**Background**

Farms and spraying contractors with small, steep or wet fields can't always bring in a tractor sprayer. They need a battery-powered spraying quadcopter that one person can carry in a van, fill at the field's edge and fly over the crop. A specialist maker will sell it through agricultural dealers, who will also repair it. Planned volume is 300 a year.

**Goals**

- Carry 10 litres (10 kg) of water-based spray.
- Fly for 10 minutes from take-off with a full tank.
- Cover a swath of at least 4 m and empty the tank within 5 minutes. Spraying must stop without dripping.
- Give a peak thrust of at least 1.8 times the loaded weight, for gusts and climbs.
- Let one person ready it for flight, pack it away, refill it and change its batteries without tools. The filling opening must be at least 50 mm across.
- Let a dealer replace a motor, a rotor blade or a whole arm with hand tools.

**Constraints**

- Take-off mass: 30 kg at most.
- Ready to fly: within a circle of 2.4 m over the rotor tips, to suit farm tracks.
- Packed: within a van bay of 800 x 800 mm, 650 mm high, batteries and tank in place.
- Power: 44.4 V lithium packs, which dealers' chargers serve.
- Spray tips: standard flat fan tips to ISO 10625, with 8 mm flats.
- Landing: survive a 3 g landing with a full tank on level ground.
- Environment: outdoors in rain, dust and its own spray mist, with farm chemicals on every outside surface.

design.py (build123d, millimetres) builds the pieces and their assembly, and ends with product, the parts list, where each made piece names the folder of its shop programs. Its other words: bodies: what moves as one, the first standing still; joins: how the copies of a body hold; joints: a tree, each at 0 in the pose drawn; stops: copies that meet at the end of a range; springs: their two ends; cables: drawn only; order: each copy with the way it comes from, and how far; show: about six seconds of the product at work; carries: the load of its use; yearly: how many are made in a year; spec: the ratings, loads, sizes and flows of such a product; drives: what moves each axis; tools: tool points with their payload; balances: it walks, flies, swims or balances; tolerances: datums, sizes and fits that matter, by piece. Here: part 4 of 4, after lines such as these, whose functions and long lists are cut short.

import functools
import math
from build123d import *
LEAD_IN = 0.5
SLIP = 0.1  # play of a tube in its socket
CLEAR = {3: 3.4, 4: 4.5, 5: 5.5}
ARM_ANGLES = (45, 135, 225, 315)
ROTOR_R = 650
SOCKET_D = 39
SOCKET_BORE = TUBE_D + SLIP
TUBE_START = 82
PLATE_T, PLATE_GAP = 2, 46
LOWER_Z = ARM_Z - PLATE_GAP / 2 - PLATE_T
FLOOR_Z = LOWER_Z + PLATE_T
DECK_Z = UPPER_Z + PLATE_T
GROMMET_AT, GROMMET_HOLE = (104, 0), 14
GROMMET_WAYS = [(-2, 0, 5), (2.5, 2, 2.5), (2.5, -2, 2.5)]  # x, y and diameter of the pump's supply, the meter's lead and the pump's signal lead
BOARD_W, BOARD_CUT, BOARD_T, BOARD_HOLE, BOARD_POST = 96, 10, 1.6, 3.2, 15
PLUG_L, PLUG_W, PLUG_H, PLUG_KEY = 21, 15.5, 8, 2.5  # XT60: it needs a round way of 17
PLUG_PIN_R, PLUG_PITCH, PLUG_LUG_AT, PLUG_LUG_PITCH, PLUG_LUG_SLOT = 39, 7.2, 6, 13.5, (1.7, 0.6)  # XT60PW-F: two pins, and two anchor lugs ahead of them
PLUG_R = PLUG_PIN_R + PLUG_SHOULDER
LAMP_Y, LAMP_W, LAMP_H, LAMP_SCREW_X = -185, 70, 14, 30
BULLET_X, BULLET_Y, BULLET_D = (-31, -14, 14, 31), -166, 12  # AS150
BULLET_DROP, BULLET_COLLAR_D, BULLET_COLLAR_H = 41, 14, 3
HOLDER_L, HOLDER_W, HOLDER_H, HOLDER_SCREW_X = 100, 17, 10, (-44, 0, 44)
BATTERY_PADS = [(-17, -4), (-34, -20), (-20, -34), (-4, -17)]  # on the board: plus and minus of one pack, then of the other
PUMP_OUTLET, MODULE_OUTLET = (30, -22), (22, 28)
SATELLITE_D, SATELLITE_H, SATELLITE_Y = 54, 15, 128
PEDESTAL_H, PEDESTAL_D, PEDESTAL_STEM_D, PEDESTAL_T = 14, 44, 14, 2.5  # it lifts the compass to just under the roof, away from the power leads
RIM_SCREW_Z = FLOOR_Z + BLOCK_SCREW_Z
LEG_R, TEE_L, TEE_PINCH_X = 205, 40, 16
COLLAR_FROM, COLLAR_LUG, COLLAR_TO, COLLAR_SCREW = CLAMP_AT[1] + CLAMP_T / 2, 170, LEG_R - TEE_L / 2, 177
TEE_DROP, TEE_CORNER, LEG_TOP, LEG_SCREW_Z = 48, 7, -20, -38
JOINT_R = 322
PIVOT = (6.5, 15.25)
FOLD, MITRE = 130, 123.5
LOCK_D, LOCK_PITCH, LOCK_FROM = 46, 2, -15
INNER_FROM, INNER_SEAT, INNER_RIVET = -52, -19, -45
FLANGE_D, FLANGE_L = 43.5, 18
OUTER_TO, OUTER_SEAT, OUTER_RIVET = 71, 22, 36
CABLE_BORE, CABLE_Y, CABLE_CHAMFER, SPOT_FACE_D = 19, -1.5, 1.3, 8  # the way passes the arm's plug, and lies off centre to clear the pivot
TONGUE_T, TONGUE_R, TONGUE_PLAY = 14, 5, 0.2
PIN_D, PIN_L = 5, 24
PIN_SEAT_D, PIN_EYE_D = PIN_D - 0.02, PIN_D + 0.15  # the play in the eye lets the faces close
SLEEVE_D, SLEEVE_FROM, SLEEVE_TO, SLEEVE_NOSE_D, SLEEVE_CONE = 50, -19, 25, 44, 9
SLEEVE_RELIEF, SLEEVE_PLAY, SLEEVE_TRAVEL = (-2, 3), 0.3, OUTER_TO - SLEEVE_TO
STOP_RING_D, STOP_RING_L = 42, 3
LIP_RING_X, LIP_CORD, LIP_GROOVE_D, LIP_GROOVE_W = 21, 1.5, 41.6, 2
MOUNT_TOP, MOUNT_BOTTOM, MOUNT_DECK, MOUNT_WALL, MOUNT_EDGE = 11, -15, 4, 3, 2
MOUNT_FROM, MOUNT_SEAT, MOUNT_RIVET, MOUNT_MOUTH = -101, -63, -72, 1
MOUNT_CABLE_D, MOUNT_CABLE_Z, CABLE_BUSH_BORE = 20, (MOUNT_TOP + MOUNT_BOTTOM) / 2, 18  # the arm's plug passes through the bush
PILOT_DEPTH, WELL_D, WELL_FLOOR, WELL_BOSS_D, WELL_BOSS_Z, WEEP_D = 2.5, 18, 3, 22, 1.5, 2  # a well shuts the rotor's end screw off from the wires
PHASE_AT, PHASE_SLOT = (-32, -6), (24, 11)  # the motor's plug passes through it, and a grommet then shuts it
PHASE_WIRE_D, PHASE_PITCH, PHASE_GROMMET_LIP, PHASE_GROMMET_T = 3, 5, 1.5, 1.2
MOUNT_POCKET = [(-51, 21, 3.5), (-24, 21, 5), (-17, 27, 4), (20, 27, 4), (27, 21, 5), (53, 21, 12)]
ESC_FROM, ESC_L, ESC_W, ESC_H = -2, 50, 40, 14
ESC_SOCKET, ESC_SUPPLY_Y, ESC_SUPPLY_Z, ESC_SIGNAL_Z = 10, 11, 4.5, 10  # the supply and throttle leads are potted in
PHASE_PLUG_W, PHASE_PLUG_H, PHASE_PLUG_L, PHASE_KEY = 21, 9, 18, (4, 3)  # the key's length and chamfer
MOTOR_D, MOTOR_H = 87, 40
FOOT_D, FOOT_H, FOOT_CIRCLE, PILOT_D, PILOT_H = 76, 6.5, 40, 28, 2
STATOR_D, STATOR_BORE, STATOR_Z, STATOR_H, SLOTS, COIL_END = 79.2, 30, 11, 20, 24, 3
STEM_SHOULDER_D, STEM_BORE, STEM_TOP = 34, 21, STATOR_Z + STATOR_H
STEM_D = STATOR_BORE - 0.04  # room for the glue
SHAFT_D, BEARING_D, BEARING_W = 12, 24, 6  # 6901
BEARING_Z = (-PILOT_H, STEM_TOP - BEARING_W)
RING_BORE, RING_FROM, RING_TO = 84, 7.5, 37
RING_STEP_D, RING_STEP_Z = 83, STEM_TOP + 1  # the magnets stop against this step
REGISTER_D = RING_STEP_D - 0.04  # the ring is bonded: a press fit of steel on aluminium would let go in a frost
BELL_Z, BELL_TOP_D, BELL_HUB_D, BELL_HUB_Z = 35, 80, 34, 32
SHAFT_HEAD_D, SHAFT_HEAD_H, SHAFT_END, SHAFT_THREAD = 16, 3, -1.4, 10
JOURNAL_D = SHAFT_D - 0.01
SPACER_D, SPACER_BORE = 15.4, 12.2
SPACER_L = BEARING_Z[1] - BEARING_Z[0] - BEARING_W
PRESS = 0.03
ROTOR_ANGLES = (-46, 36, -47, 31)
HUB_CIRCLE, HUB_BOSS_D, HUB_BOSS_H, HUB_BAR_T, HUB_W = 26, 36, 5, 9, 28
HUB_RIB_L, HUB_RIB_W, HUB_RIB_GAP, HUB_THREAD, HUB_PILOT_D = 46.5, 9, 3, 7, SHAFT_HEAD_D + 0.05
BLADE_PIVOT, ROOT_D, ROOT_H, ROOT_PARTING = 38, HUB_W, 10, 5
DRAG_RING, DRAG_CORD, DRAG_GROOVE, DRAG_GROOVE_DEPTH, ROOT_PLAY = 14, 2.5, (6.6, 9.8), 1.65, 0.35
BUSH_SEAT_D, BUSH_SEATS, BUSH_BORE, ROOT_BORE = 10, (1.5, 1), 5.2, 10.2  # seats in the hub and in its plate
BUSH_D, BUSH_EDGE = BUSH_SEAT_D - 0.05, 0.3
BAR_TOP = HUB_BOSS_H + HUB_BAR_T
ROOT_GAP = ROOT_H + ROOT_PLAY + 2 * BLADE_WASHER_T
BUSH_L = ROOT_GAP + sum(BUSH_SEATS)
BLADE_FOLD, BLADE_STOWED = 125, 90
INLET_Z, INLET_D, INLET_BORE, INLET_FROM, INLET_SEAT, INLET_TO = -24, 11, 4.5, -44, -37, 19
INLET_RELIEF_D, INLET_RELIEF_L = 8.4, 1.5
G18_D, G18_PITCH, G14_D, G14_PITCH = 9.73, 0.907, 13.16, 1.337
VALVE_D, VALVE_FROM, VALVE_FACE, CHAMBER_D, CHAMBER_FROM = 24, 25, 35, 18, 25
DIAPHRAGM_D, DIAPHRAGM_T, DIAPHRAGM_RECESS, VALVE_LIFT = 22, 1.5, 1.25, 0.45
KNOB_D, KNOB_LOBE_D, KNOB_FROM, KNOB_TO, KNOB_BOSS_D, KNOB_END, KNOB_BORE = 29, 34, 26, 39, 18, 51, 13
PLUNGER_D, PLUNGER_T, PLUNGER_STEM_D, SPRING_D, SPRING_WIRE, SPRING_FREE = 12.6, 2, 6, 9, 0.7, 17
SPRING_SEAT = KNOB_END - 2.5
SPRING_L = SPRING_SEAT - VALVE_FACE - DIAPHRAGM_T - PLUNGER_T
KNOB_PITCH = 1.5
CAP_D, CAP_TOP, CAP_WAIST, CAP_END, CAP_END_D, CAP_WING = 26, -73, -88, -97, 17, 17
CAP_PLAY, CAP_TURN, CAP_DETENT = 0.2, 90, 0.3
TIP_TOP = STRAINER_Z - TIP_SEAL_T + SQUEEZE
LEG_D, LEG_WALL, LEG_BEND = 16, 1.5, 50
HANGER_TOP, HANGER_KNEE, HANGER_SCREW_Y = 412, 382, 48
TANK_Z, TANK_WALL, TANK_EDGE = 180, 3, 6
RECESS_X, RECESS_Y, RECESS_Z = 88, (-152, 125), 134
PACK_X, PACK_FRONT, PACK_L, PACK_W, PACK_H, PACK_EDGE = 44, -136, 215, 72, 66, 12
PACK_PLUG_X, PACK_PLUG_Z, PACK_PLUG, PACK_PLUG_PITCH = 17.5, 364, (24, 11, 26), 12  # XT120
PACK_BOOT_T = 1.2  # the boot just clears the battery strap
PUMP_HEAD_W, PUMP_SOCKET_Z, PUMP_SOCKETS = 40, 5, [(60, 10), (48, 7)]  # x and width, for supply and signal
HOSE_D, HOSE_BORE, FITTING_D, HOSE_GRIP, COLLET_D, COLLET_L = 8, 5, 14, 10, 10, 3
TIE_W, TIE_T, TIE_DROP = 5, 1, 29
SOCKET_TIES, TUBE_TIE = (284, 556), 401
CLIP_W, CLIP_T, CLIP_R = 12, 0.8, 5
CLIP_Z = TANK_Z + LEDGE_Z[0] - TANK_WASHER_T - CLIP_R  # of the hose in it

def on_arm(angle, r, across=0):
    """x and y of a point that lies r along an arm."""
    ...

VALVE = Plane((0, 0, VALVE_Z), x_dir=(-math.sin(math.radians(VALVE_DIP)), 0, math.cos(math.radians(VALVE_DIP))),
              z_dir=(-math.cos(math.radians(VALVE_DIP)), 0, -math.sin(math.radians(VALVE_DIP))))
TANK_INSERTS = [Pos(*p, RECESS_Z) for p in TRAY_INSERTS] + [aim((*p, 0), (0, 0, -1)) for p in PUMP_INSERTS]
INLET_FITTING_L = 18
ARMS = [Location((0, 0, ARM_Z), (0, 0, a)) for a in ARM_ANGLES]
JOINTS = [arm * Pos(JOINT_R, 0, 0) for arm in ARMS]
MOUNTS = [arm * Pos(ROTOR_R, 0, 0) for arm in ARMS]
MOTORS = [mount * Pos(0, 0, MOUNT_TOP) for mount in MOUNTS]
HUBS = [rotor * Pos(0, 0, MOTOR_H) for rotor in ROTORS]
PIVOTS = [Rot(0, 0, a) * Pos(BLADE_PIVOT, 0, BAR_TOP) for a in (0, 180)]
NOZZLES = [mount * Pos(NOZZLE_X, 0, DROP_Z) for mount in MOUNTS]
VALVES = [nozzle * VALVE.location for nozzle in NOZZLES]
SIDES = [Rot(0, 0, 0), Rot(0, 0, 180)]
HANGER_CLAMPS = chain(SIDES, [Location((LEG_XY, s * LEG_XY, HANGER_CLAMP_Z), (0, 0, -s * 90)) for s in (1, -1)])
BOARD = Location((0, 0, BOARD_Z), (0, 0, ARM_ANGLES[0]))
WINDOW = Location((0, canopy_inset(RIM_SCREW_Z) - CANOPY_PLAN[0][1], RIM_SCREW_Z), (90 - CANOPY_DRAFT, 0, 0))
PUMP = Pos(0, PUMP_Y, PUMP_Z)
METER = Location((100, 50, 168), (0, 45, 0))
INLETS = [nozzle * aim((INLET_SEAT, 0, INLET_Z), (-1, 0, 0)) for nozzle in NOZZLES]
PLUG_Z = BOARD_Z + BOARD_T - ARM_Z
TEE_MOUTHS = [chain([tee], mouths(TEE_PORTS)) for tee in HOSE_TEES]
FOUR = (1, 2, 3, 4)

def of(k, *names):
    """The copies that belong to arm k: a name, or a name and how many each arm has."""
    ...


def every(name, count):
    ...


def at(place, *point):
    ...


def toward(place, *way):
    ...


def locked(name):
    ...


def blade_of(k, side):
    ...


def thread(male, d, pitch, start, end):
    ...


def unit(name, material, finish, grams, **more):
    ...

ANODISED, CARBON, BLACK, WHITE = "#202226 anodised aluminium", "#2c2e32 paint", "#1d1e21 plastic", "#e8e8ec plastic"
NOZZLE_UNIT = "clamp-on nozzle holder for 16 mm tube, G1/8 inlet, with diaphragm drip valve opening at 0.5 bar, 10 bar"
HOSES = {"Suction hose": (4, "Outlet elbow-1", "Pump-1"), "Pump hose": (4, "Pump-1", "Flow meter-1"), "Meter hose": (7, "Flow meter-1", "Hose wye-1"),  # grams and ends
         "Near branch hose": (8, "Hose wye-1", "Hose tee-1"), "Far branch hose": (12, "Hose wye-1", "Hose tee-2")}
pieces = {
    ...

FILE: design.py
    **{n: unit(f"polyurethane hose 8 x 5, 10 bar, cut as {n.lower()}", "TPU", "#dfe1e0 plastic", grams, flexible=True) for n, (grams, *_) in HOSES.items()},
    "Nozzle body": unit(NOZZLE_UNIT, "PP-GF30", BLACK, 24, threads=[
        thread(True, G18_D, G18_PITCH, (INLET_FROM, 0, INLET_Z), (INLET_SEAT - INLET_RELIEF_L, 0, INLET_Z)),
        thread(True, VALVE_D, KNOB_PITCH, *[at(VALVE.location, 0, 0, z) for z in (VALVE_FROM, VALVE_FACE)])]),
    "Valve diaphragm": unit(NOZZLE_UNIT, "rubber FKM", "black rubber", 1),
    "Valve plunger": unit(NOZZLE_UNIT, "acetal (POM)", "white plastic", 0.7),
    "Valve spring": unit(f"compression spring {SPRING_WIRE} x {SPRING_D}, free length {SPRING_FREE}, of the nozzle holder", "stainless steel 304", "stainless steel", 0.5),
    "Valve knob": unit(NOZZLE_UNIT, "PP-GF30", BLACK, 6, threads=[thread(False, VALVE_D, KNOB_PITCH, (0, 0, KNOB_FROM), (0, 0, VALVE_FACE))]),
    "Nozzle strap": unit("tube strap of the nozzle holder, 16 mm", "PP-GF30", BLACK, 7),
    "Nozzle cap": unit("quarter-turn bayonet cap for flat fan tips, 8 mm slot", "PP-GF30", "#1a9a6c plastic", 6),
    "Tip seal": unit("nozzle cap seal 15.8 x 9.2 x 2", "rubber FKM", "black rubber", 0.4),
    "Tip strainer": unit("nozzle strainer, 50 mesh, flange 15", "PP", "#2450c0 plastic", 2),
    "Tank strainer": unit("suction strainer, 30 mesh, flange 26", "stainless steel 316", "stainless steel", 8),
    "Spray tip": unit("flat fan spray tip 110-015, ISO 10625, 8 mm flats, 0.6 l/min at 3 bar", "acetal (POM)", "#d9823a plastic", 1.5),
    "Vent valve": unit("duckbill vent valve for a 4 mm hole, opening inward", "silicone", "#1462c0 plastic", 0.3),
}

bodies, joins, joints, stops, springs, drives = {"frame": ["Lower plate-1"]}, [], [], [], [], []
for k, hinge, motor, hub, valve in zip(FOUR, JOINTS, MOTORS, HUBS, VALVES):
    bodies[f"arm {k}"] = of(k, "Outer hinge", "Pivot pin", ("Outer rivet", 2), "Outer tube", "Stop ring", "Motor mount", "Cable bush", ("Mount rivet", 2), "Mount cover", (locked("Cover screw"), 4),
                            "Speed controller", "Phase plug", "Phase plug seal", "Phase grommet", "Motor base", (locked("Motor screw"), 4), "Stator", "Stator windings", ("Bearing outer ring", 2), "Drop socket",
                            (locked("Socket screw"), 2), "Drop boot", locked("Boot screw"), "Boot clamp", "Drop tube", "Tube plug", "Nozzle body", "Nozzle strap",
                            ("Strap screw", 2), ("Strap nut", 2), "Valve spring", "Valve knob", "Tip strainer", ("Tip seal", 2), "Spray tip", "Nozzle cap", "Inlet fitting",
                            "Inlet collet", "Tube hose tie") + [f"Socket hose tie-{2 * k}"]
    bodies[f"sleeve {k}"] = of(k, "Lock sleeve", "Sleeve O-ring")
    bodies[f"rotor {k}"] = of(k, ("Bearing inner ring", 2), "Bearing spacer", "Rotor shaft", "Rotor bell", "Rotor flux ring", "Rotor magnets", "End washer", locked("End screw"),
                              "Propeller hub", (locked("Hub screw"), 4), ("Blade bush", 2), ("Blade washer", 4), "Hub plate", (locked("Blade bolt"), 2), ("Blade nut", 2), locked("Hub plate screw"))
    bodies[f"valve {k}"] = of(k, "Valve diaphragm", "Valve plunger")
    joins += [[*of(k, a, b), how] for a, b, how in (
        ("Root collar", "Inner tube", "clamp"), ("Leg tee", "Inner tube", "clamp"), ("Inner hinge", "Inner tube", "glue"),
        ("Pivot pin", "Outer hinge", "press"), ("Outer hinge", "Outer tube", "glue"), ("Motor mount", "Outer tube", "glue"), ("Speed controller", "Mount cover", "glue"),
        ("Stator", "Motor base", "glue"), ("Rotor shaft", "Rotor bell", "press"), ("Rotor flux ring", "Rotor bell", "glue"), ("Rotor magnets", "Rotor flux ring", "glue"),
        ("Boot clamp", "Drop boot", "clamp"), ("Drop boot", "Drop tube", "press"), ("Tube plug", "Drop tube", "press"), ("Tube hose tie", "Outer tube", "tie"),
        ("Cable bush", "Motor mount", "press"), ("Nozzle cap", "Nozzle body", "snap"), ("Inlet collet", "Inlet fitting", "press"), ("Stop ring", "Outer tube", "glue"),
        ("Arm seal", "Root collar", "press"), ("Phase plug", "Speed controller", "press"), ("Phase grommet", "Motor mount", "press"), ("Arm plug", "Arm socket", "press"))]
    joins += [[c, f"Inner tube-{k}", "clamp"] for c in of(k, ("Arm clamp", 2))] + [[c, f"Motor base-{k}", "press"] for c in of(k, ("Bearing outer ring", 2))]
    joins += [[c, f"{socket}-{k}", "tie"] for c, socket in zip(of(k, ("Socket hose tie", 2)), ("Inner hinge", "Motor mount"))] + [[f"Arm socket-{k}", "Power board-1", "solder"]]
    joins += [[c, f"Nozzle cap-{k}", "press"] for c in of(k, ("Tip seal", 2))] + [[of(k, ("Tip seal", 2))[0], f"Tip strainer-{k}", "press"]]
    # To fold an arm, its propeller is turned across it, both blades are laid toward the joint and the sleeve is run back
    stowed = {f"rotor {k}": (ARM_ANGLES[k - 1] + 90 - ROTOR_ANGLES[k - 1]) % 360, f"blade fold {k}a": BLADE_STOWED, f"blade fold {k}b": -BLADE_STOWED, f"lock {k}": SLEEVE_TRAVEL / LOCK_PITCH * 360}
    joints += [
        # The sleeve locks the spread arm only; a folded arm swings free
        {"name": f"arm fold {k}", "type": "hinge", "on": "frame", "moves": f"arm {k}", "at": at(hinge, *PIVOT, 0), "axis": [0, 0, 1], "range": [0, FOLD],
         "after": stowed, "holds_by": of(k, "Lock sleeve", "Inner hinge")},
        # The sleeve screws onto the inner half; it leaves that thread after nine turns and is slid the rest of the way on the outer half
        {"name": f"lock {k}", "type": "screw", "on": f"arm {k}", "moves": f"sleeve {k}", "at": at(hinge, 0, 0, 0), "axis": toward(hinge, 1, 0, 0), "pitch": LOCK_PITCH,
         "range": [0, stowed[f"lock {k}"]], "comes_out": True, "holds_by": of(k, "Sleeve O-ring", "Outer hinge")},
        {"name": f"rotor {k}", "type": "hinge", "on": f"arm {k}", "moves": f"rotor {k}", "at": at(motor, 0, 0, STATOR_Z), "axis": [0, 0, 1]},
        # Only the diaphragm's middle lifts; its rim stays clamped under the knob
        {"name": f"drip valve {k}", "type": "slide", "on": f"arm {k}", "moves": f"valve {k}", "at": at(valve, 0, 0, VALVE_FACE), "axis": toward(valve, 0, 0, 1),
         "range": [0, VALVE_LIFT], "holds_by": "load"}]
    for side, letter in ((1, "a"), (2, "b")):
        drag_ring = of(k, ("Blade O-ring", 2))[side - 1]
        bodies[f"blade {k}{letter}"] = [blade_of(k, side), drag_ring]
        joints.append({"name": f"blade fold {k}{letter}", "type": "hinge", "on": f"rotor {k}", "moves": f"blade {k}{letter}", "at": at(hub * PIVOTS[side - 1], 0, 0, ROOT_GAP / 2),
                       "axis": [0, 0, 1], "range": [-BLADE_FOLD, BLADE_FOLD], "holds_by": [f"Blade washer-{4 * k + 2 * side - 4}", drag_ring]})
        stops += [{"joint": f"blade fold {k}{letter}", "at": s * BLADE_FOLD, "between": [blade_of(k, side), f"Propeller hub-{k}"]} for s in (1, -1)]
    stops += [{"joint": f"arm fold {k}", "at": angle, "between": of(k, "Outer hinge", "Inner hinge")} for angle in (0, FOLD)]
    stops += [{"joint": f"lock {k}", "at": 0, "between": of(k, "Lock sleeve", "Outer hinge")},
              {"joint": f"lock {k}", "at": stowed[f"lock {k}"], "between": of(k, "Lock sleeve", "Stop ring")},
              {"joint": f"drip valve {k}", "at": 0, "between": of(k, "Valve diaphragm", "Nozzle body")},
              {"joint": f"drip valve {k}", "at": VALVE_LIFT, "between": of(k, "Valve plunger", "Valve knob")}]
    springs.append({"copy": f"Valve spring-{k}", "from": [f"arm {k}", at(valve, 0, 0, SPRING_SEAT)], "to": [f"valve {k}", at(valve, 0, 0, SPRING_SEAT - SPRING_L)]})
    drives.append({"joint": f"rotor {k}", "by": of(k, "Stator", "Rotor magnets"), "rated": 2.5, "peak": 5.5, "speed": 4400 * 6})  # the speed without a propeller

bodies["pump rotor"] = ["Pump rotor-1"]
joints.append({"name": "pump", "type": "hinge", "on": "frame", "moves": "pump rotor", "at": at(PUMP, 0, 0, 0), "axis": [1, 0, 0]})
drives.append({"joint": "pump", "by": ["Pump-1", "Pump rotor-1"], "rated": 0.08, "peak": 0.16, "speed": 4000 * 6})
LEGS = ["Left leg-1", "Right leg-1", "Left leg-2", "Right leg-2"]
joins += [["Grommet-1", "Lower plate-1", "press"], ["Filler gasket-1", "Filler cap-1", "press"], ["Window-1", "Canopy-1", "glue"], ["Canopy seal-1", "Lower plate-1", "glue"]]
# The avionics stand on double-sided foam tape, which damps them and lets them be peeled off
joins += [["Power module-1", "Lower plate-1", "glue"]] + [[f"{n}-1", "Upper plate-1", "glue"] for n in ("Flight controller", "Receiver", "Compass pedestal")]
joins += [["Satellite compass-1", "Compass pedestal-1", "glue"]]
joins += [[c, "Lower plate-1", "glue"] for c in every("Arm apron", 4)]
joins += [[f"Foam sleeve-{k}", leg_copy, "press"] for k, leg_copy in zip(FOUR, LEGS)]
joins += [[f"Hanger clamp-{k}", tube, "clamp"] for k, leg_copy in zip(FOUR, LEGS) for tube in (leg_copy, f"Hanger-{(k + 1) // 2}")]
joins += [[c, "Tank-1", "weld"] for c in every("Tank boss", len(TANK_INSERTS))] + [[f"{n} neck-1", "Tank-1", "weld"] for n in ("Filler", "Outlet")]
joins += [[c, "Battery tray-1", "glue"] for c in every("Pack mat", 2) + every("Pack buffer", 2)]
joins += [[f"Pack boot-{k}", f"Battery-{k}", "glue"] for k in (1, 2)]  # each plug hangs in its boot on its pack's own short leads
joins += [[f"Pack plug-{k}", f"Pack boot-{k}", "press"] for k in (1, 2)]
joins += [[boot, plug, "press"] for boot, plug in zip(every("Bullet boot", 4), every("Red battery plug", 2) + every("Black battery plug", 2))]
joins += [[f"Battery strap-{k}", f"Battery-{k}", "tie"] for k in (1, 2)]  # drawn tight through the tray and closed by hook and loop
# A collet is part of its fitting, and its teeth grip the hose until it is pushed in; the pump's ports grip likewise
joins += [[c, body, "press"] for body, collets in (("Outlet elbow-1", ["Elbow collet-1"]), ("Flow meter-1", every("Meter collet", 2)), ("Hose wye-1", every("Wye collet", 3)),
                                                  *[(f"Hose tee-{n}", of(n, ("Tee collet", 3))) for n in (1, 2)]) for c in collets]
joins += [[f"{name}-1", end, "press"] for name, (_, *ends) in HOSES.items() for end in ends]


def run(body, place, *points):
    return [(body, Vector(at(place, *p))) for p in points]


def fixed(*points):
    return run("frame", Location(), *points)


def cable(d, finish, *runs):
    """A cable through points; at each it heads midway between its two legs."""
    stations = [s for r in runs for s in r]
    legs = [(b[1] - a[1]).normalized() for a, b in zip(stations, stations[1:])]
    ways = [(a + b).normalized() for a, b in zip(legs[:1] + legs, legs + legs[-1:])]
    return {"d": d, "finish": finish, "through": [[body, [round(v, 2) for v in p], [round(v, 3) for v in w]] for (body, p), w in zip(stations, ways)]}


def port(mouth, body="frame"):
    """Two points of a hose: at the bottom of a fitting's socket, and just outside its collet."""
    return run(body, mouth, (0, 0, 0.2 - HOSE_GRIP), (0, 0, 6))


def along_arm(k, radius, phase, above, *end):
    """A wire's way through both tubes and the joint to the speed controller: twisted about a line that coils in each tube, which gives it slack for the fold."""
    def twisted(start, end, coil):
        points = []
        for r in range(start, end, 10):
            twist, turn = math.radians(phase + 360 * (r - TUBE_START) / TWIST_LAY), 2 * math.pi * (r - LEG_R) / COIL_LAY
            swell = coil * math.sin(math.pi * (r - start) / (end - start))
            points.append((r, CABLE_Y + radius * math.cos(twist) - swell * math.sin(turn), above + radius * math.sin(twist) + swell * math.cos(turn)))
        return points

    return (run("frame", ARMS[k - 1], *twisted(TUBE_START, 102, 0), *twisted(102, 292, COIL_R), *twisted(292, JOINT_R, 0))
            + run(f"arm {k}", ARMS[k - 1], *twisted(JOINT_R + 10, 362, 0), *twisted(362, 572, COIL_R), *twisted(572, 592, 0)) + run(f"arm {k}", MOUNTS[k - 1], *end))


def phase_loop():
    """x and z of a phase wire, from the stator down through its grommet, round two easy bends and up to its plug."""
    radius, swing, slot_x, top = 3.1 * PHASE_WIRE_D, 30, PHASE_AT[0], MOUNT_TOP - MOUNT_DECK - PHASE_GROMMET_T
    first = Vector(slot_x - radius, top)
    second = first + Vector(2 * radius, 0).rotate(Axis.Z, -swing)
    bends = [centre + Vector(radius, 0).rotate(Axis.Z, a) for centre, angles in ((first, range(0, -swing, -15)), (second, range(180 - swing, 286, 15))) for a in angles]
    plug_x, plug_z = ESC_FROM + ESC_SOCKET - PHASE_PLUG_L, MOUNT_BOTTOM + ESC_H / 2
    return [(slot_x, MOUNT_TOP + STATOR_Z - COIL_END), (slot_x, top + 2.5), *[(p.X, p.Y) for p in bends], (plug_x - 6, plug_z - 2.2), (plug_x, plug_z - 0.3)]


def pack_pair(x, phase):
    """One of a pack's two leads where they run twisted together, from the nose to the board."""
    turns = [(y, math.radians(phase + 360 * (y - PAIR_FROM) / PAIR_LAY)) for y in range(PAIR_FROM, PAIR_TO + 1, PAIR_LAY // 8)]
    return [(x + 3.1 * math.cos(a), y, PAIR_Z + 3.1 * math.sin(a)) for y, a in turns]


# Rails and leads
#   44.4 V, 72 A in hover with a full tank, 230 A at the motors' peak torque: two 12-cell packs in parallel, so each path bears 36 A and 115 A: a keyed XT120 (the isolator,
#   120 A), 8 AWG leads in a slack loop, a pair of bullet plugs (150 A) and the power board. Adhesive-lined shrink sleeve seals the leads into these plugs. Both red sockets are plus and both black ones minus, and red doesn't mate with black.
#   Each pack has its own 200 A fuse; as is usual on such aircraft the common rail has none, since a blown one would drop it; the speed controllers are set to 58 A each
#     rotor motors 1 to 4: XT60 on the power board, two 12 AWG wires through the arm that are potted into the speed controller, a sealed plug and three phase wires;
#       no brake, no encoder. No contact lies open in the motor mount
#     pump, 1 A: fused XT30 on the power board, one cable through the grommet to the driver in the pump's head
#     power module: fused XT30 on the power board
#   5 V, 3 A: power module to flight controller, and from its ports to the receiver, lamp board, flow meter and satellite compass, each on a lead of its own
#   throttle: one lead from each speed controller to a motor port of the flight controller; the motors are stopped from the radio
#   spraying: the flight controller's pump port starts the pump's driver, sets its speed and stops it; with no signal it stands still. The meter's lead goes to its pulse input
#   lamp: 5 V, ground and the flight controller's two lamp lines, red and green
#   Plus and minus of every arm and pack are twisted together, so that their fields cancel at the compass
RED, DARK, HOSE = "#d5201c rubber", "black rubber", "#dfe1e0 plastic"
TWIST_LAY, COIL_R, COIL_LAY = 64, 7.5, 72
PAIR_X, PAIR_FROM, PAIR_TO, PAIR_Z, PAIR_LAY = 20, -134, -62, 473, 48
BOARD_TOP = BOARD * Pos(0, 0, BOARD_T)
cables = []
for k, arm, mount, inlet in zip(FOUR, ARMS, MOUNTS, INLETS):
    sx, sy = (math.copysign(1, v) for v in on_arm(ARM_ANGLES[k - 1], 1))
    plug_z, supply_z, signal_z = PLUG_Z + PLUG_H / 2, MOUNT_BOTTOM + ESC_SUPPLY_Z, MOUNT_BOTTOM + ESC_SIGNAL_Z
    cables += [cable(4.2, finish, run("frame", arm, (PLUG_R + PLUG_L, s * PLUG_PITCH / 2, plug_z), (PLUG_R + PLUG_L + 4, s * PLUG_PITCH / 2, plug_z)),
                     along_arm(k, 2.2, 90 - 90 * s, -2.5, (-51, 2.5 + 2.2 * s, -3.5), (-40, 6.5 + 2.3 * s, -6), (-22, ESC_SUPPLY_Y + 2.5 * s, supply_z + 1),
                               (ESC_FROM - 6, ESC_SUPPLY_Y + 2.5 * s, supply_z), (ESC_FROM, ESC_SUPPLY_Y + 2.5 * s, supply_z))) for finish, s in ((RED, 1), (DARK, -1))]
    cables.append(cable(2.5, "grey rubber", fixed(*[(sx * x, sy * y, z) for x, y, z in ((21, 14, 495.5), (36, 15, 495), (48, 23, 486), (50, 42, 472))]),
                        along_arm(k, 0, 0, 3.3, (-51, 2.5, 1.5), (-40, 6.5, -0.5), (-22, ESC_SUPPLY_Y, signal_z + 1), (ESC_FROM - 6, ESC_SUPPLY_Y, signal_z), (ESC_FROM, ESC_SUPPLY_Y, signal_z))))
    # A stiff braided sleeve takes the three wires over the chamfered edges of the joint, and slides back into the inner half as it shuts
    cables.append(cable(12, "black fabric", run("frame", JOINTS[k - 1], (-45, CABLE_Y, 0), (-8, CABLE_Y, 0)), run(f"arm {k}", JOINTS[k - 1], (8, CABLE_Y, 0), (OUTER_SEAT + 6, CABLE_Y, 0))))
    # The phase wires hang in a loop behind the controller, clear of the rotor's well, so that the cover can be lowered and unplugged
    cables += [cable(PHASE_WIRE_D, finish, run(f"arm {k}", mount, *[(x, PHASE_AT[1] + n * PHASE_PITCH, z) for x, z in phase_loop()]))
               for finish, n in (("blue rubber", -1), ("yellow rubber", 0), ("orange rubber", 1))]
    rise = ([(131, CLIP_W - HANGER_SCREW_Y, CLIP_Z), (131, -CLIP_W - HANGER_SCREW_Y, CLIP_Z), (131, -112, 286), (131, -141, 303), (132, -156, 345), (143, -168, 392), (170, -180, 423)] if sy < 0 else
            [(132, 152, 291), (133, 176, 322), (138, 178, 368), (151, 178, 403), (173, 183, 425)])
    cables.append(cable(HOSE_D, HOSE, port(TEE_MOUTHS[sx < 0][sy < 0]), fixed(*[(sx * x, y, z) for x, y, z in rise]),
                        run("frame", arm, (SOCKET_TIES[0] - 8, 0, -TIE_DROP), (SOCKET_TIES[0] + 8, 0, -TIE_DROP)),
                        run(f"arm {k}", arm, (345, 0, -37), (TUBE_TIE - 8, 0, -TIE_DROP), (TUBE_TIE + 8, 0, -TIE_DROP), (480, 0, -23), (SOCKET_TIES[1] - 8, 0, -TIE_DROP),
                            (SOCKET_TIES[1] + 4, 0, -TIE_DROP - 0.5), (582, 0, -62), (597, 0, -120), (612, 0, -183), (635, 0, -233)),
                        port(inlet * Pos(0, 0, INLET_FITTING_L), f"arm {k}")[::-1]))
for x, pad, finish in zip(BULLET_X, BATTERY_PADS, (RED, DARK, RED, DARK)):
    px, py, pz = at(BOARD_TOP, *pad, 0)
    pair = pack_pair(math.copysign(PAIR_X, x), 180 if finish == RED else 0)
    over = [(pair[-1][0], -42, PAIR_Z + 3)] if py > -30 else []
    cables.append(cable(6, finish, fixed((x, BULLET_Y, FLOOR_Z + HOLDER_H), (x, BULLET_Y + 1, 456), ((x + pair[0][0]) / 2, BULLET_Y + 14, PAIR_Z - 3), *pair, *over,
                                         (px, py - 7, PAIR_Z - 3), (px, py - 0.5, pz + 5), (px, py, pz))))
    out = math.copysign(PACK_PLUG_X + (PACK_PLUG_PITCH if abs(x) > 20 else -PACK_PLUG_PITCH) / 2, x)
    y, z = PACK_FRONT - PACK_BOOT_T - PACK_PLUG[1] / 2, PACK_PLUG_Z - PACK_PLUG[2] / 2
    cables.append(cable(6, finish, fixed((out, y, z), (out, y - 1.5, z - 7), (out, y - 9, z - 16), (out, y - 19, z - 18), (out, y - 31, z - 13), ((x + out) / 2, y - 37, z + 1),
                                         (x, BULLET_Y - 3, 383), (x, BULLET_Y, LOWER_Z - BULLET_DROP))))
PUMP_LEAD = [(124, 40, 380), (129, 100, 345), (130, 134, 318), (129, 131, 262), (104, 92, 205)]
BALANCE_LEAD = [(0, 0, 0), (5, 6, 2), (12, 22, 4), (5, 38, -2), (0, 44, -4)]  # its plug is tucked under the wrap
SUPPLY_WAY, METER_WAY, SIGNAL_WAY = [[(GROMMET_AT[0] + x, GROMMET_AT[1] + y, LOWER_Z + z) for z in (12, 6, -4, -10)] for x, y, _ in GROMMET_WAYS]
SUPPLY_SOCKET, SIGNAL_SOCKET = [[(x, PUMP_HEAD_W / 2 + y, PUMP_SOCKET_Z) for y in (6, -4)] for x, _ in PUMP_SOCKETS]
cables += [
    cable(5, DARK, run("frame", BOARD_TOP, (*PUMP_OUTLET, 10), (*PUMP_OUTLET, 17)), fixed((62, 4, 479), (96, 0, 466), *SUPPLY_WAY, (110, 12, 402), *PUMP_LEAD, (78, 10, 175), (64, -28, 170)),
          run("frame", PUMP, *SUPPLY_SOCKET)),
    cable(2.5, DARK, fixed((21, -4, 495.5), (38, -4, 496), (60, -4, 492), (84, -3, 478), (102, -3, 462), *SIGNAL_WAY, (116, 8, 402), *[(x + 4, y - 3, z - 2) for x, y, z in PUMP_LEAD],
                           (76, 14, 171), (54, -24, 170)), run("frame", PUMP, *SIGNAL_SOCKET)),
    cable(2.5, DARK, fixed((21, 4, 495.5), (38, 4, 496), (60, 4, 492), (84, 3, 478), (102, 2, 462), *METER_WAY, (115, 14, 402),
                           *[(x + 5, y + 1, z) for x, y, z in PUMP_LEAD], (107, 62, 184)), run("frame", METER, (4, 0, 10.5))),
    cable(4, DARK, run("frame", BOARD_TOP, (*MODULE_OUTLET, 10), (*MODULE_OUTLET, 16)), fixed((-3, 56, 478), (0, 78, 455), (0, 92, 447), (0, 104, 446.5))),
    cable(3, DARK, fixed((23.5, 118, 446.5), (36, 112, 452), (30, 82, 474), (38, 42, 480), (46, 30, 487), (38, 42, 496), (16, 50, 496), (8, 44, 495.5), (8, 33.5, 495.5))),
    cable(3, DARK, fixed((-8, 33.5, 495.5), (-8, 48, 495.5), (-3, 68, 493), *[(0, SATELLITE_Y - SATELLITE_D / 2 - out, DECK_Z + PEDESTAL_H + 4) for out in (8, 0)])),
    cable(2.5, DARK, fixed((4, -118, 493), (4, -108, 493), (8, -80, 490), (10, -46, 495.5), (10, -33.5, 495.5))),
    cable(2.5, DARK, fixed((-10, -33.5, 495.5), (-10, -46, 495.5), (-20, -82, 490), (-30, -118, 492), (-28, -150, 492), (-10, -163, 481), (0, -168, 463), (0, -174.5, 453), (0, -179, RIM_SCREW_Z + 1), (0, LAMP_Y, RIM_SCREW_Z))),
    *[cable(3, finish, fixed(*[(s * (PACK_X + PACK_W / 2 + out), y + along, z + up) for out, along, up in BALANCE_LEAD]))
      for s in (1, -1) for finish, y, z in (("white rubber", -112, 356), (RED, -122, 349))],
]


def put(copies, way=None, travel=60, **more):
    step = {"put": [copies] if isinstance(copies, str) else copies, **more}
    return {**step, "from": list(way), "travel": travel} if way else step


def group(name, *steps):
    return {"group": name, "steps": list(steps)}


ABOVE, BELOW = (0, 0, 1), (0, 0, -1)
# Where the mouth of an arm's plug passes on its way out: off its socket, through the joint and the cable bush, and down out of the mount
PLUG_WAY = [(PLUG_R, 0, PLUG_Z + PLUG_H / 2), (PLUG_R + 10, 0, PLUG_Z + PLUG_H / 2), (TUBE_START, CABLE_Y, 0), (JOINT_R + OUTER_TO, CABLE_Y, 0), (ROTOR_R + MOUNT_FROM, 0, MOUNT_CABLE_Z),
            (ROTOR_R + MOUNT_POCKET[0][0] + 1, 0, MOUNT_CABLE_Z), (ROTOR_R + MOUNT_POCKET[0][0] + 1, 0, 2 * MOUNT_BOTTOM)]

order = [
    put("Lower plate-1"), put("Grommet-1", ABOVE, 10), put(every("Red battery plug", 2) + every("Black battery plug", 2), ABOVE), put("Plug holder-1", ABOVE),
    put(every("Arm clamp", 8) + every("Standoff", 8) + every("Board post", 4) + ["Power module-1"] + every("Rim block", 6), ABOVE),
    put(every(locked("Lower clamp screw"), 8) + every(locked("Lower plate screw"), 27), BELOW), put("Canopy seal-1", BELOW), put(every("Bullet boot", 4), BELOW),
    group("power board", put("Power board-1"), put(every("Arm socket", 4), ABOVE)), put("@power board", ABOVE), put(every(locked("Board screw"), 4), ABOVE),
    put("Lamp board-1", (0, -1, 0)), put(every(locked("Board screw"), 6)[4:], (0, -1, 0)),
    put("Upper plate-1", ABOVE), put(every(locked("Upper clamp screw"), 16) + every(locked("Upper plate screw"), 8), ABOVE),
    put(["Flight controller-1", "Receiver-1", "Compass pedestal-1"], ABOVE), put("Satellite compass-1", ABOVE),
    *[put(f"Arm apron-{k}", toward(arm, 1, 0, 0), 30) for k, arm in zip(FOUR, ARMS)],
]
for k, arm, valve in zip(FOUR, ARMS, VALVES):
    out, back, left, right = (toward(arm, *way) for way in ((1, 0, 0), (-1, 0, 0), (0, 1, 0), (0, -1, 0)))
    lower, upper = zip(of(k, ("Bearing outer ring", 2)), of(k, ("Bearing inner ring", 2)))
    order += [
        group(f"bell {k}", put(of(k, "Rotor bell")), put(of(k, "Rotor shaft"), ABOVE), put(of(k, "Rotor flux ring"), BELOW), put(of(k, "Rotor magnets"), BELOW)),
        group(f"motor {k}", put(of(k, "Motor base")), put(list(lower), BELOW), put(of(k, "Bearing spacer"), ABOVE), put(list(upper), ABOVE), put(of(k, "Stator", "Stator windings"), ABOVE),
              put(f"@bell {k}", ABOVE), put(of(k, "End washer"), BELOW), put(of(k, locked("End screw")), BELOW)),
        group(f"sleeve set {k}", put(of(k, "Lock sleeve")), put(of(k, "Sleeve O-ring"), out, 20)),
        group(f"collar {k}", put(of(k, "Root collar")), put(of(k, "Arm seal"), back, 30)),
        group(f"mount {k}", put(of(k, "Motor mount")), put(of(k, "Cable bush"), back)),
        group(f"cover {k}", put(of(k, "Mount cover")), put(of(k, "Speed controller"), ABOVE), put(of(k, "Phase plug", "Phase plug seal"), back, 20)),
        group(f"whole arm {k}", put(of(k, "Inner hinge")), put(of(k, "Outer hinge"), out), put(of(k, "Pivot pin"), ABOVE),
              put(f"@sleeve set {k}", out, 100), put(of(k, "Inner tube"), back), put(of(k, "Outer tube"), out),
              *[put([f"Inner rivet-{2 * k + i}", f"Outer rivet-{2 * k + i}"], way) for i, way in ((-1, left), (0, right))],
              put(of(k, "Stop ring"), out, 220), put(f"@mount {k}", out), put(f"Mount rivet-{2 * k - 1}", ABOVE), put(f"Mount rivet-{2 * k}", BELOW),
              put(of(k, "Phase grommet"), ABOVE, 10), put(f"@motor {k}", ABOVE), put(of(k, (locked("Motor screw"), 4)), BELOW),
              put(of(k, "Leg tee"), back, 160), put(f"Tee rivet-{2 * k - 1}", left), put(f"Tee rivet-{2 * k}", right), put(f"@collar {k}", back, 120),
              put(of(k, (locked("Collar pinch screw"), 3)), right)),
        put(f"@whole arm {k}", out, 120), put(of(k, locked("Arm locating screw")), ABOVE), put(of(k, (locked("Arm pinch screw"), 2)), BELOW),
        # The controller's finished leads are drawn in from the open mount, plug first, and come out the same way
        put(of(k, "Arm plug"), path=[toward(arm, *(Vector(b) - Vector(a))) for a, b in zip(PLUG_WAY, PLUG_WAY[1:])]),
        put(f"@cover {k}", BELOW), put(of(k, (locked("Cover screw"), 4)), BELOW),
    ]
for n, side in zip((1, 2), SIDES):
    first, second = 2 * n - 1, 2 * n
    ways = {first: toward(side, 0, -1, 0), second: toward(side, 0, 1, 0)}
    order += [group(f"leg {k}", put(LEGS[k - 1]), put(f"Foam sleeve-{k}", along=LEGS[k - 1]), put(f"Skid collar-{k}", way), put(f"Hanger clamp-{k}", ABOVE, 70)) for k, way in ways.items()]
    order += [group(f"gear {n}", put(f"Skid-{n}"), put(f"@leg {first}", ways[second], 70), put(f"@leg {second}", ways[first], 70),
                    put([f"{locked('Skid screw')}-{k}" for k in ways], toward(side, 1, 0, 0)), put([f"Skid nut-{k}" for k in ways], toward(side, -1, 0, 0)), put(f"Hanger-{n}", BELOW, 40),
                    *[put(f"{locked('Hanger clamp screw')}-{k}", toward(HANGER_CLAMPS[k - 1], 0, 1, 0), 30) for k in ways],
                    *[put(f"{name}-{k}", toward(HANGER_CLAMPS[k - 1], 0, s, 0), 30) for k in ways for name, s in ((locked("Hanger bolt"), 1), ("Hanger nut", -1))]),
              put(f"@gear {n}", BELOW)]
order += [put(f"{n}-{k}", toward(arm, 0, s, 0), 30) for k, arm in zip(FOUR, ARMS) for n, s in ((locked("Leg screw"), 1), ("Leg nut", -1))]
order += [
    group("outlet", put("Outlet cap-1"), put("Tank strainer-1", ABOVE), put("Outlet gasket-1", ABOVE)),
    group("tank", put("Tank-1"), *[put(of(n + 1, "Tank boss", "Tank insert"), toward(place, 0, 0, 1), 30) for n, place in enumerate(TANK_INSERTS)],
          put("Filler neck-1", ABOVE), put("Outlet neck-1", BELOW),
          put("Battery tray-1", ABOVE), put(every("Pack buffer", 2) + every("Pack mat", 2), ABOVE), put(every("Tray washer", 4), ABOVE), put(every(locked("Tray screw"), 4), ABOVE),
          put(every("Tank spacer", 4), ABOVE, 30),
          put("@outlet", BELOW), put(["Outlet elbow-1", "Elbow collet-1"], BELOW),
          put(["Pump-1", "Pump rotor-1"], BELOW), put(every("Pump washer", 3), BELOW), put(every(locked("Pump screw"), 3), BELOW)),
    put("@tank", BELOW, 200), put(every(locked("Tank screw"), 4), ABOVE, 52), put(every("Tank washer", 4), BELOW, 20), put(every("Tank hose clip", 2), BELOW, 20),
    put(every("Tank nut", 4), BELOW, 20),
    group("filler", put("Filler cap-1"), put("Filler gasket-1", BELOW), put("Vent valve-1", ABOVE)), put("@filler", ABOVE, 40),
    put(["Flow meter-1", *every("Meter collet", 2)], BELOW), put(["Hose wye-1", *every("Wye collet", 3)], BELOW),
    *[put(of(n, "Hose tee", ("Tee collet", 3)), (s, 0, 0), 20) for n, s in ((1, 1), (2, -1))], *[put(f"{name}-1", in_place="threaded") for name in HOSES],
]
for k, arm, valve, nozzle in zip(FOUR, ARMS, VALVES, NOZZLES):
    out, back, left, along = toward(arm, 1, 0, 0), toward(arm, -1, 0, 0), toward(arm, 0, 1, 0), toward(valve, 0, 0, 1)
    seals = of(k, ("Tip seal", 2))
    order += [
        put(of(k, "Drop socket"), BELOW), put(of(k, (locked("Socket screw"), 2)), BELOW), put(of(k, "Drop boot"), BELOW), put(of(k, locked("Boot screw")), left),
        put(of(k, "Boot clamp"), BELOW), put(of(k, "Drop tube"), BELOW), put(of(k, "Tube plug"), out),
        group(f"cap {k}", put(of(k, "Nozzle cap")), *[put(c, ABOVE) for c in (of(k, "Spray tip"), seals[1], of(k, "Tip strainer"), seals[0])]),
        group(f"nozzle {k}", put(of(k, "Nozzle body")), *[put(of(k, n), along) for n in ("Valve diaphragm", "Valve plunger", "Valve spring", "Valve knob")],
              put(f"@cap {k}", BELOW, turn={"at": at(nozzle, 0, 0, CAP_TOP), "axis": [0, 0, 1], "angle": -CAP_TURN}), put(of(k, "Inlet fitting", "Inlet collet"), back)),
        put(f"@nozzle {k}", BELOW), put(of(k, "Nozzle strap"), ABOVE), put(of(k, ("Strap screw", 2)), ABOVE), put(of(k, ("Strap nut", 2)), BELOW, 10),
        put(of(k, ("Socket hose tie", 2), "Tube hose tie"), in_place="tied"),
    ]
# The canopy goes on when all leads are plugged in
canopy_screws = every("Canopy screw, nylon patch", 4)
order += [group("canopy", put("Canopy-1"), put("Window-1", toward(WINDOW, 0, 0, -1), 20)), put("@canopy", ABOVE, 130), put(canopy_screws[:2], (1, 0, 0)), put(canopy_screws[2:], (-1, 0, 0))]
for n in (1, 2):
    order += [group(f"pack {n}", put(f"Battery-{n}"), put(f"Pack boot-{n}", (0, -1, 0)), put(f"Pack plug-{n}", BELOW)), put(f"@pack {n}", path=[[0, 0, 10.5], [0, -300, 0]]), put(f"Battery strap-{n}", in_place="threaded")]
# Each propeller is built from a matched pair of blades and balanced, spread, on a mandrel in its pilot: the heavy blade's face is sanded near the tip until
# no more than PROPELLER_UNBALANCE is left. It goes on the motor without being taken apart
for k in FOUR:
    washers = of(k, ("Blade washer", 4))
    order += [group(f"propeller {k}", put(of(k, "Propeller hub")),
                    *[put(copies, ABOVE, 30) for copies in (of(k, ("Blade bush", 2)), washers[::2], [blade_of(k, 1), blade_of(k, 2)], of(k, ("Blade O-ring", 2)), washers[1::2],
                                                            of(k, "Hub plate"), of(k, (locked("Blade bolt"), 2), locked("Hub plate screw")))], put(of(k, ("Blade nut", 2)), BELOW, 10)),
              put(f"@propeller {k}", ABOVE, 30), put(of(k, (locked("Hub screw"), 4)), ABOVE, 40)]

# The spacer must match the distance of the two shoulders within the bearings' end play; the registers together take less than a quarter of the 0.4 air gap
BEARING_SHOULDERS = [[(STEM_BORE + BEARING_D) / 4, 0, z] for z in (BEARING_Z[0] + BEARING_W, BEARING_Z[1])]


def fits(datum, *features):
    return {"general": "ISO 2768-mK", "datums": [datum], "features": list(features)}


def sized(point, grade="H9"):
    return {"at": list(point), "size": grade}


# The blade's stack: bush 0.02, two seats 0.03, two washers 0.03 and the root 0.1 leave 0.11 to 0.59 of play, and the O-ring 10 to 30 per cent of squeeze
# A tube of 35 h9 has 0.1 to 0.22 of play in any socket of 35.1 H9; slit sockets are gauged before they are slit
SEAT_FLOOR, SOCKET_RIM = (CLEAR[5] + BUSH_SEAT_D) / 4, (SOCKET_BORE + SOCKET_D) / 4
tolerances = {
    "Inner hinge": fits([0, -FLANGE_D / 2 + 3, 0], sized(((INNER_FROM + INNER_SEAT) / 2, 0, SOCKET_BORE / 2)), sized((*PIVOT, 0), "H8"),
                        *[{"at": [PIVOT[0] + 3.5, PIVOT[1], s * TONGUE_T / 2], "place": 0.04} for s in (1, -1)]),
    "Outer hinge": fits([0, -FLANGE_D / 2 + 3, 0], sized(((OUTER_SEAT + OUTER_TO) / 2, 0, SOCKET_BORE / 2)), sized((PIVOT[0] - PIN_SEAT_D / 2, PIVOT[1], PIN_L / 2 - 2), "H7"),
                        sized((FLANGE_L / 2, -FLANGE_D / 2, 0), "h9"), sized((OUTER_TO - 10, 0, SOCKET_D / 2), "h9"),
                        *[{"at": [PIVOT[0] + 5, PIVOT[1], s * (TONGUE_T + TONGUE_PLAY) / 2], "place": 0.04} for s in (1, -1)]),
    "Lock sleeve": fits([FLANGE_L, 0, (SOCKET_D + FLANGE_D + 2 * SLEEVE_PLAY) / 4], sized((FLANGE_L / 2, 0, (FLANGE_D + SLEEVE_PLAY) / 2), "H10"),
                        sized((SLEEVE_TO - 1, 0, (SOCKET_D + SLEEVE_PLAY) / 2), "H10"), sized((LIP_RING_X, 0, LIP_GROOVE_D / 2))),
    "Stop ring": fits([SOCKET_RIM, 0, 0], sized((SOCKET_BORE / 2, 0, STOP_RING_L / 2))),
    "Arm clamp": fits([0, 0, -PLATE_GAP / 2], sized((0, -SOCKET_BORE / 2, 0))),
    "Root collar": fits([0, 0, SOCKET_RIM], sized((COLLAR_LUG - COLLAR_FROM, 0, SOCKET_BORE / 2))),
    "Leg tee": fits([-TEE_L / 2, 0, SOCKET_RIM], sized((0, 0, SOCKET_BORE / 2)), sized(((LEG_D + SLIP) / 2, 0, LEG_SCREW_Z))),
    **{name: fits([ROOT_BORE / 2 + 1, 0, 0], sized((ROOT_BORE / 2, 0, ROOT_H / 2), "H12"), {"at": [ROOT_BORE / 2 + 0.5, 0, ROOT_H], "place": 0.1},
                  {"at": [sum(DRAG_GROOVE) / 2, 0, ROOT_H - DRAG_GROOVE_DEPTH], "place": 0.1}) for name in ("Propeller blade CCW", "Propeller blade CW")},
    "Motor base": {"general": "ISO 2768-mK", "datums": [[(PILOT_D + 2) / 2, 0, 0], [PILOT_D / 2, 0, -PILOT_H / 2]],
                   "features": [*[{"at": [0, 0, z + BEARING_W / 2], "size": "JS7", "ra": 0.8} for z in BEARING_Z], *[{"at": p, "place": 0.02} for p in BEARING_SHOULDERS],
                                {"at": [STEM_D / 2, 0, STATOR_Z + STATOR_H / 2], "size": "js7", "position": 0.03}, {"at": [PILOT_D / 2, 0, -PILOT_H / 2], "size": "h8"}]},
    "Motor mount": fits([PILOT_D / 2 + 5, 0, MOUNT_TOP], sized(((PILOT_D + SLIP) / 2, 0, MOUNT_TOP - PILOT_DEPTH / 2), "H8"), sized(((MOUNT_FROM + MOUNT_SEAT) / 2, SOCKET_BORE / 2, 0)),
                        {"at": [PILOT_D / 2 - 2, 0, MOUNT_TOP - PILOT_DEPTH], "place": 0.1}),
    "Rotor bell": {"general": "ISO 2768-mK", "datums": [[(SHAFT_HEAD_D + SHAFT_D) / 4 + LEAD_IN, 0, MOTOR_H], [SHAFT_D / 2, 0, BELL_Z]],
                   "features": [{"at": [SHAFT_D / 2, 0, BELL_Z], "size": "H7"}, {"at": [REGISTER_D / 2, 0, (BELL_Z + RING_TO) / 2], "size": "js7", "position": 0.03}]},
    "Rotor flux ring": {"general": "ISO 2768-mK", "datums": [[(MOTOR_D + RING_STEP_D) / 4, 0, RING_TO - RING_FROM], [RING_STEP_D / 2, 0, BELL_Z - RING_FROM]],
                        "features": [{"at": [RING_STEP_D / 2, 0, BELL_Z - RING_FROM], "size": "H7"}, {"at": [RING_BORE / 2, 0, STATOR_H / 2], "size": "H8", "position": 0.03}]},
    "Propeller hub": {"general": "ISO 2768-mK", "datums": [[BLADE_PIVOT, HUB_W / 2 - 3, BAR_TOP], [HUB_PILOT_D / 2, 0, SHAFT_HEAD_H / 2]],
                      "features": [{"at": [HUB_PILOT_D / 2, 0, SHAFT_HEAD_H / 2], "size": "H8"},
                                   *[{"at": [s * BLADE_PIVOT, BUSH_SEAT_D / 2, BAR_TOP - BUSH_SEATS[0] / 2], "size": "H9", "position": 0.05} for s in (1, -1)],
                                   *[{"at": [s * BLADE_PIVOT, SEAT_FLOOR, BAR_TOP - BUSH_SEATS[0]], "place": 0.03} for s in (1, -1)],
                                   {"at": [HUB_RIB_W / 2 - 1, 0, BAR_TOP + ROOT_GAP], "place": 0.05}, {"at": [HUB_PILOT_D / 2 + 4, 0, 0], "place": 0.05}]},
    "Hub plate": {"general": "ISO 2768-mK", "datums": [[BLADE_PIVOT / 2, 0, 0]],
                  "features": [*[{"at": [s * BLADE_PIVOT, BUSH_SEAT_D / 2, BUSH_SEATS[1] / 2], "size": "H9", "position": 0.05} for s in (1, -1)],
                               *[{"at": [s * BLADE_PIVOT, SEAT_FLOOR, BUSH_SEATS[1]], "place": 0.03} for s in (1, -1)]]},
    "Blade bush": fits([(BUSH_D + BUSH_BORE) / 4, 0, 0], sized((BUSH_D / 2, 0, BUSH_L / 2), "h9"), {"at": [(BUSH_D + BUSH_BORE) / 4, 0, BUSH_L], "place": 0.02}),
    "Bearing spacer": {"general": "ISO 2768-mK", "datums": [[(SPACER_D + SPACER_BORE) / 4, 0, 0]], "features": [{"at": [(SPACER_D + SPACER_BORE) / 4, 0, SPACER_L], "place": 0.02}]},
    "Rotor shaft": {"general": "ISO 2768-mK", "datums": [[(SHAFT_HEAD_D + SHAFT_D) / 4, 0, MOTOR_H]],
                    "features": [{"at": [JOURNAL_D / 2, 0, STEM_TOP / 2], "size": "js7", "ra": 0.8}, {"at": [(SHAFT_D + PRESS) / 2, 0, BELL_Z], "size": "js7"},
                                 {"at": [SHAFT_HEAD_D / 2, 0, MOTOR_H + SHAFT_HEAD_H / 2], "size": "h8"}]},
}

STOWED = {name: value for joint in joints for name, value in joint.get("after", {}).items()}
SPIN = {f"rotor {k}": 1440 if k % 2 else -1440 for k in FOUR}

product = {
    "name": "Agricultural spraying quadcopter drone, 10 litres",
    "yearly": 300,
    "pieces": pieces,
    "bodies": bodies,
    "joins": joins,
    "joints": joints,
    "stops": stops,
    "springs": springs,
    "drives": drives,
    "cables": cables,
    "order": order,
    "balances": True,
    "tolerances": tolerances,
    "tools": [{"on": "Tank-1", "at": [0, 0, TANK_Z + RECESS_Z], "payload_kg": 10}],
    "carries": [{"on": ["Tank-1"], "newtons": 100}],
    "show": [
        {"move": {name: turn / 4 for name, turn in SPIN.items()}, "seconds": 0.8},
        {"move": {**{name: turn / 2 for name, turn in SPIN.items()}, "pump": 720, **{f"drip valve {k}": VALVE_LIFT for k in FOUR}}, "seconds": 0.5, "steady": True},
        {"move": {**SPIN, "pump": 2160}, "seconds": 1.2, "steady": True},
        {"move": {**{name: turn + STOWED[name] for name, turn in SPIN.items()}, **{f"drip valve {k}": 0 for k in FOUR}}, "seconds": 0.8},
        {"move": {name: value for name, value in STOWED.items() if name not in SPIN}, "seconds": 1.2},
        {"move": {f"arm fold {k}": FOLD for k in FOUR}, "seconds": 1.8},
    ],
    "spec": {
        "grams": 16000,
        "size": [None, None, 547], "volts": 44.4, "watts": 3200, "run_hours": 0.17, "rpm": 2850, "use": "outdoor, wet",
        "flows": [{"of": "water", "bar": 3, "in": at(NOZZLES[0], INLET_FROM + 1, 0, INLET_Z), "out": at(NOZZLES[0], 0, 0, TIP_TOP - 5),
                   "open": {"drip valve 1": VALVE_LIFT}, "shut": {"drip valve 1": 0}}],
    },
}
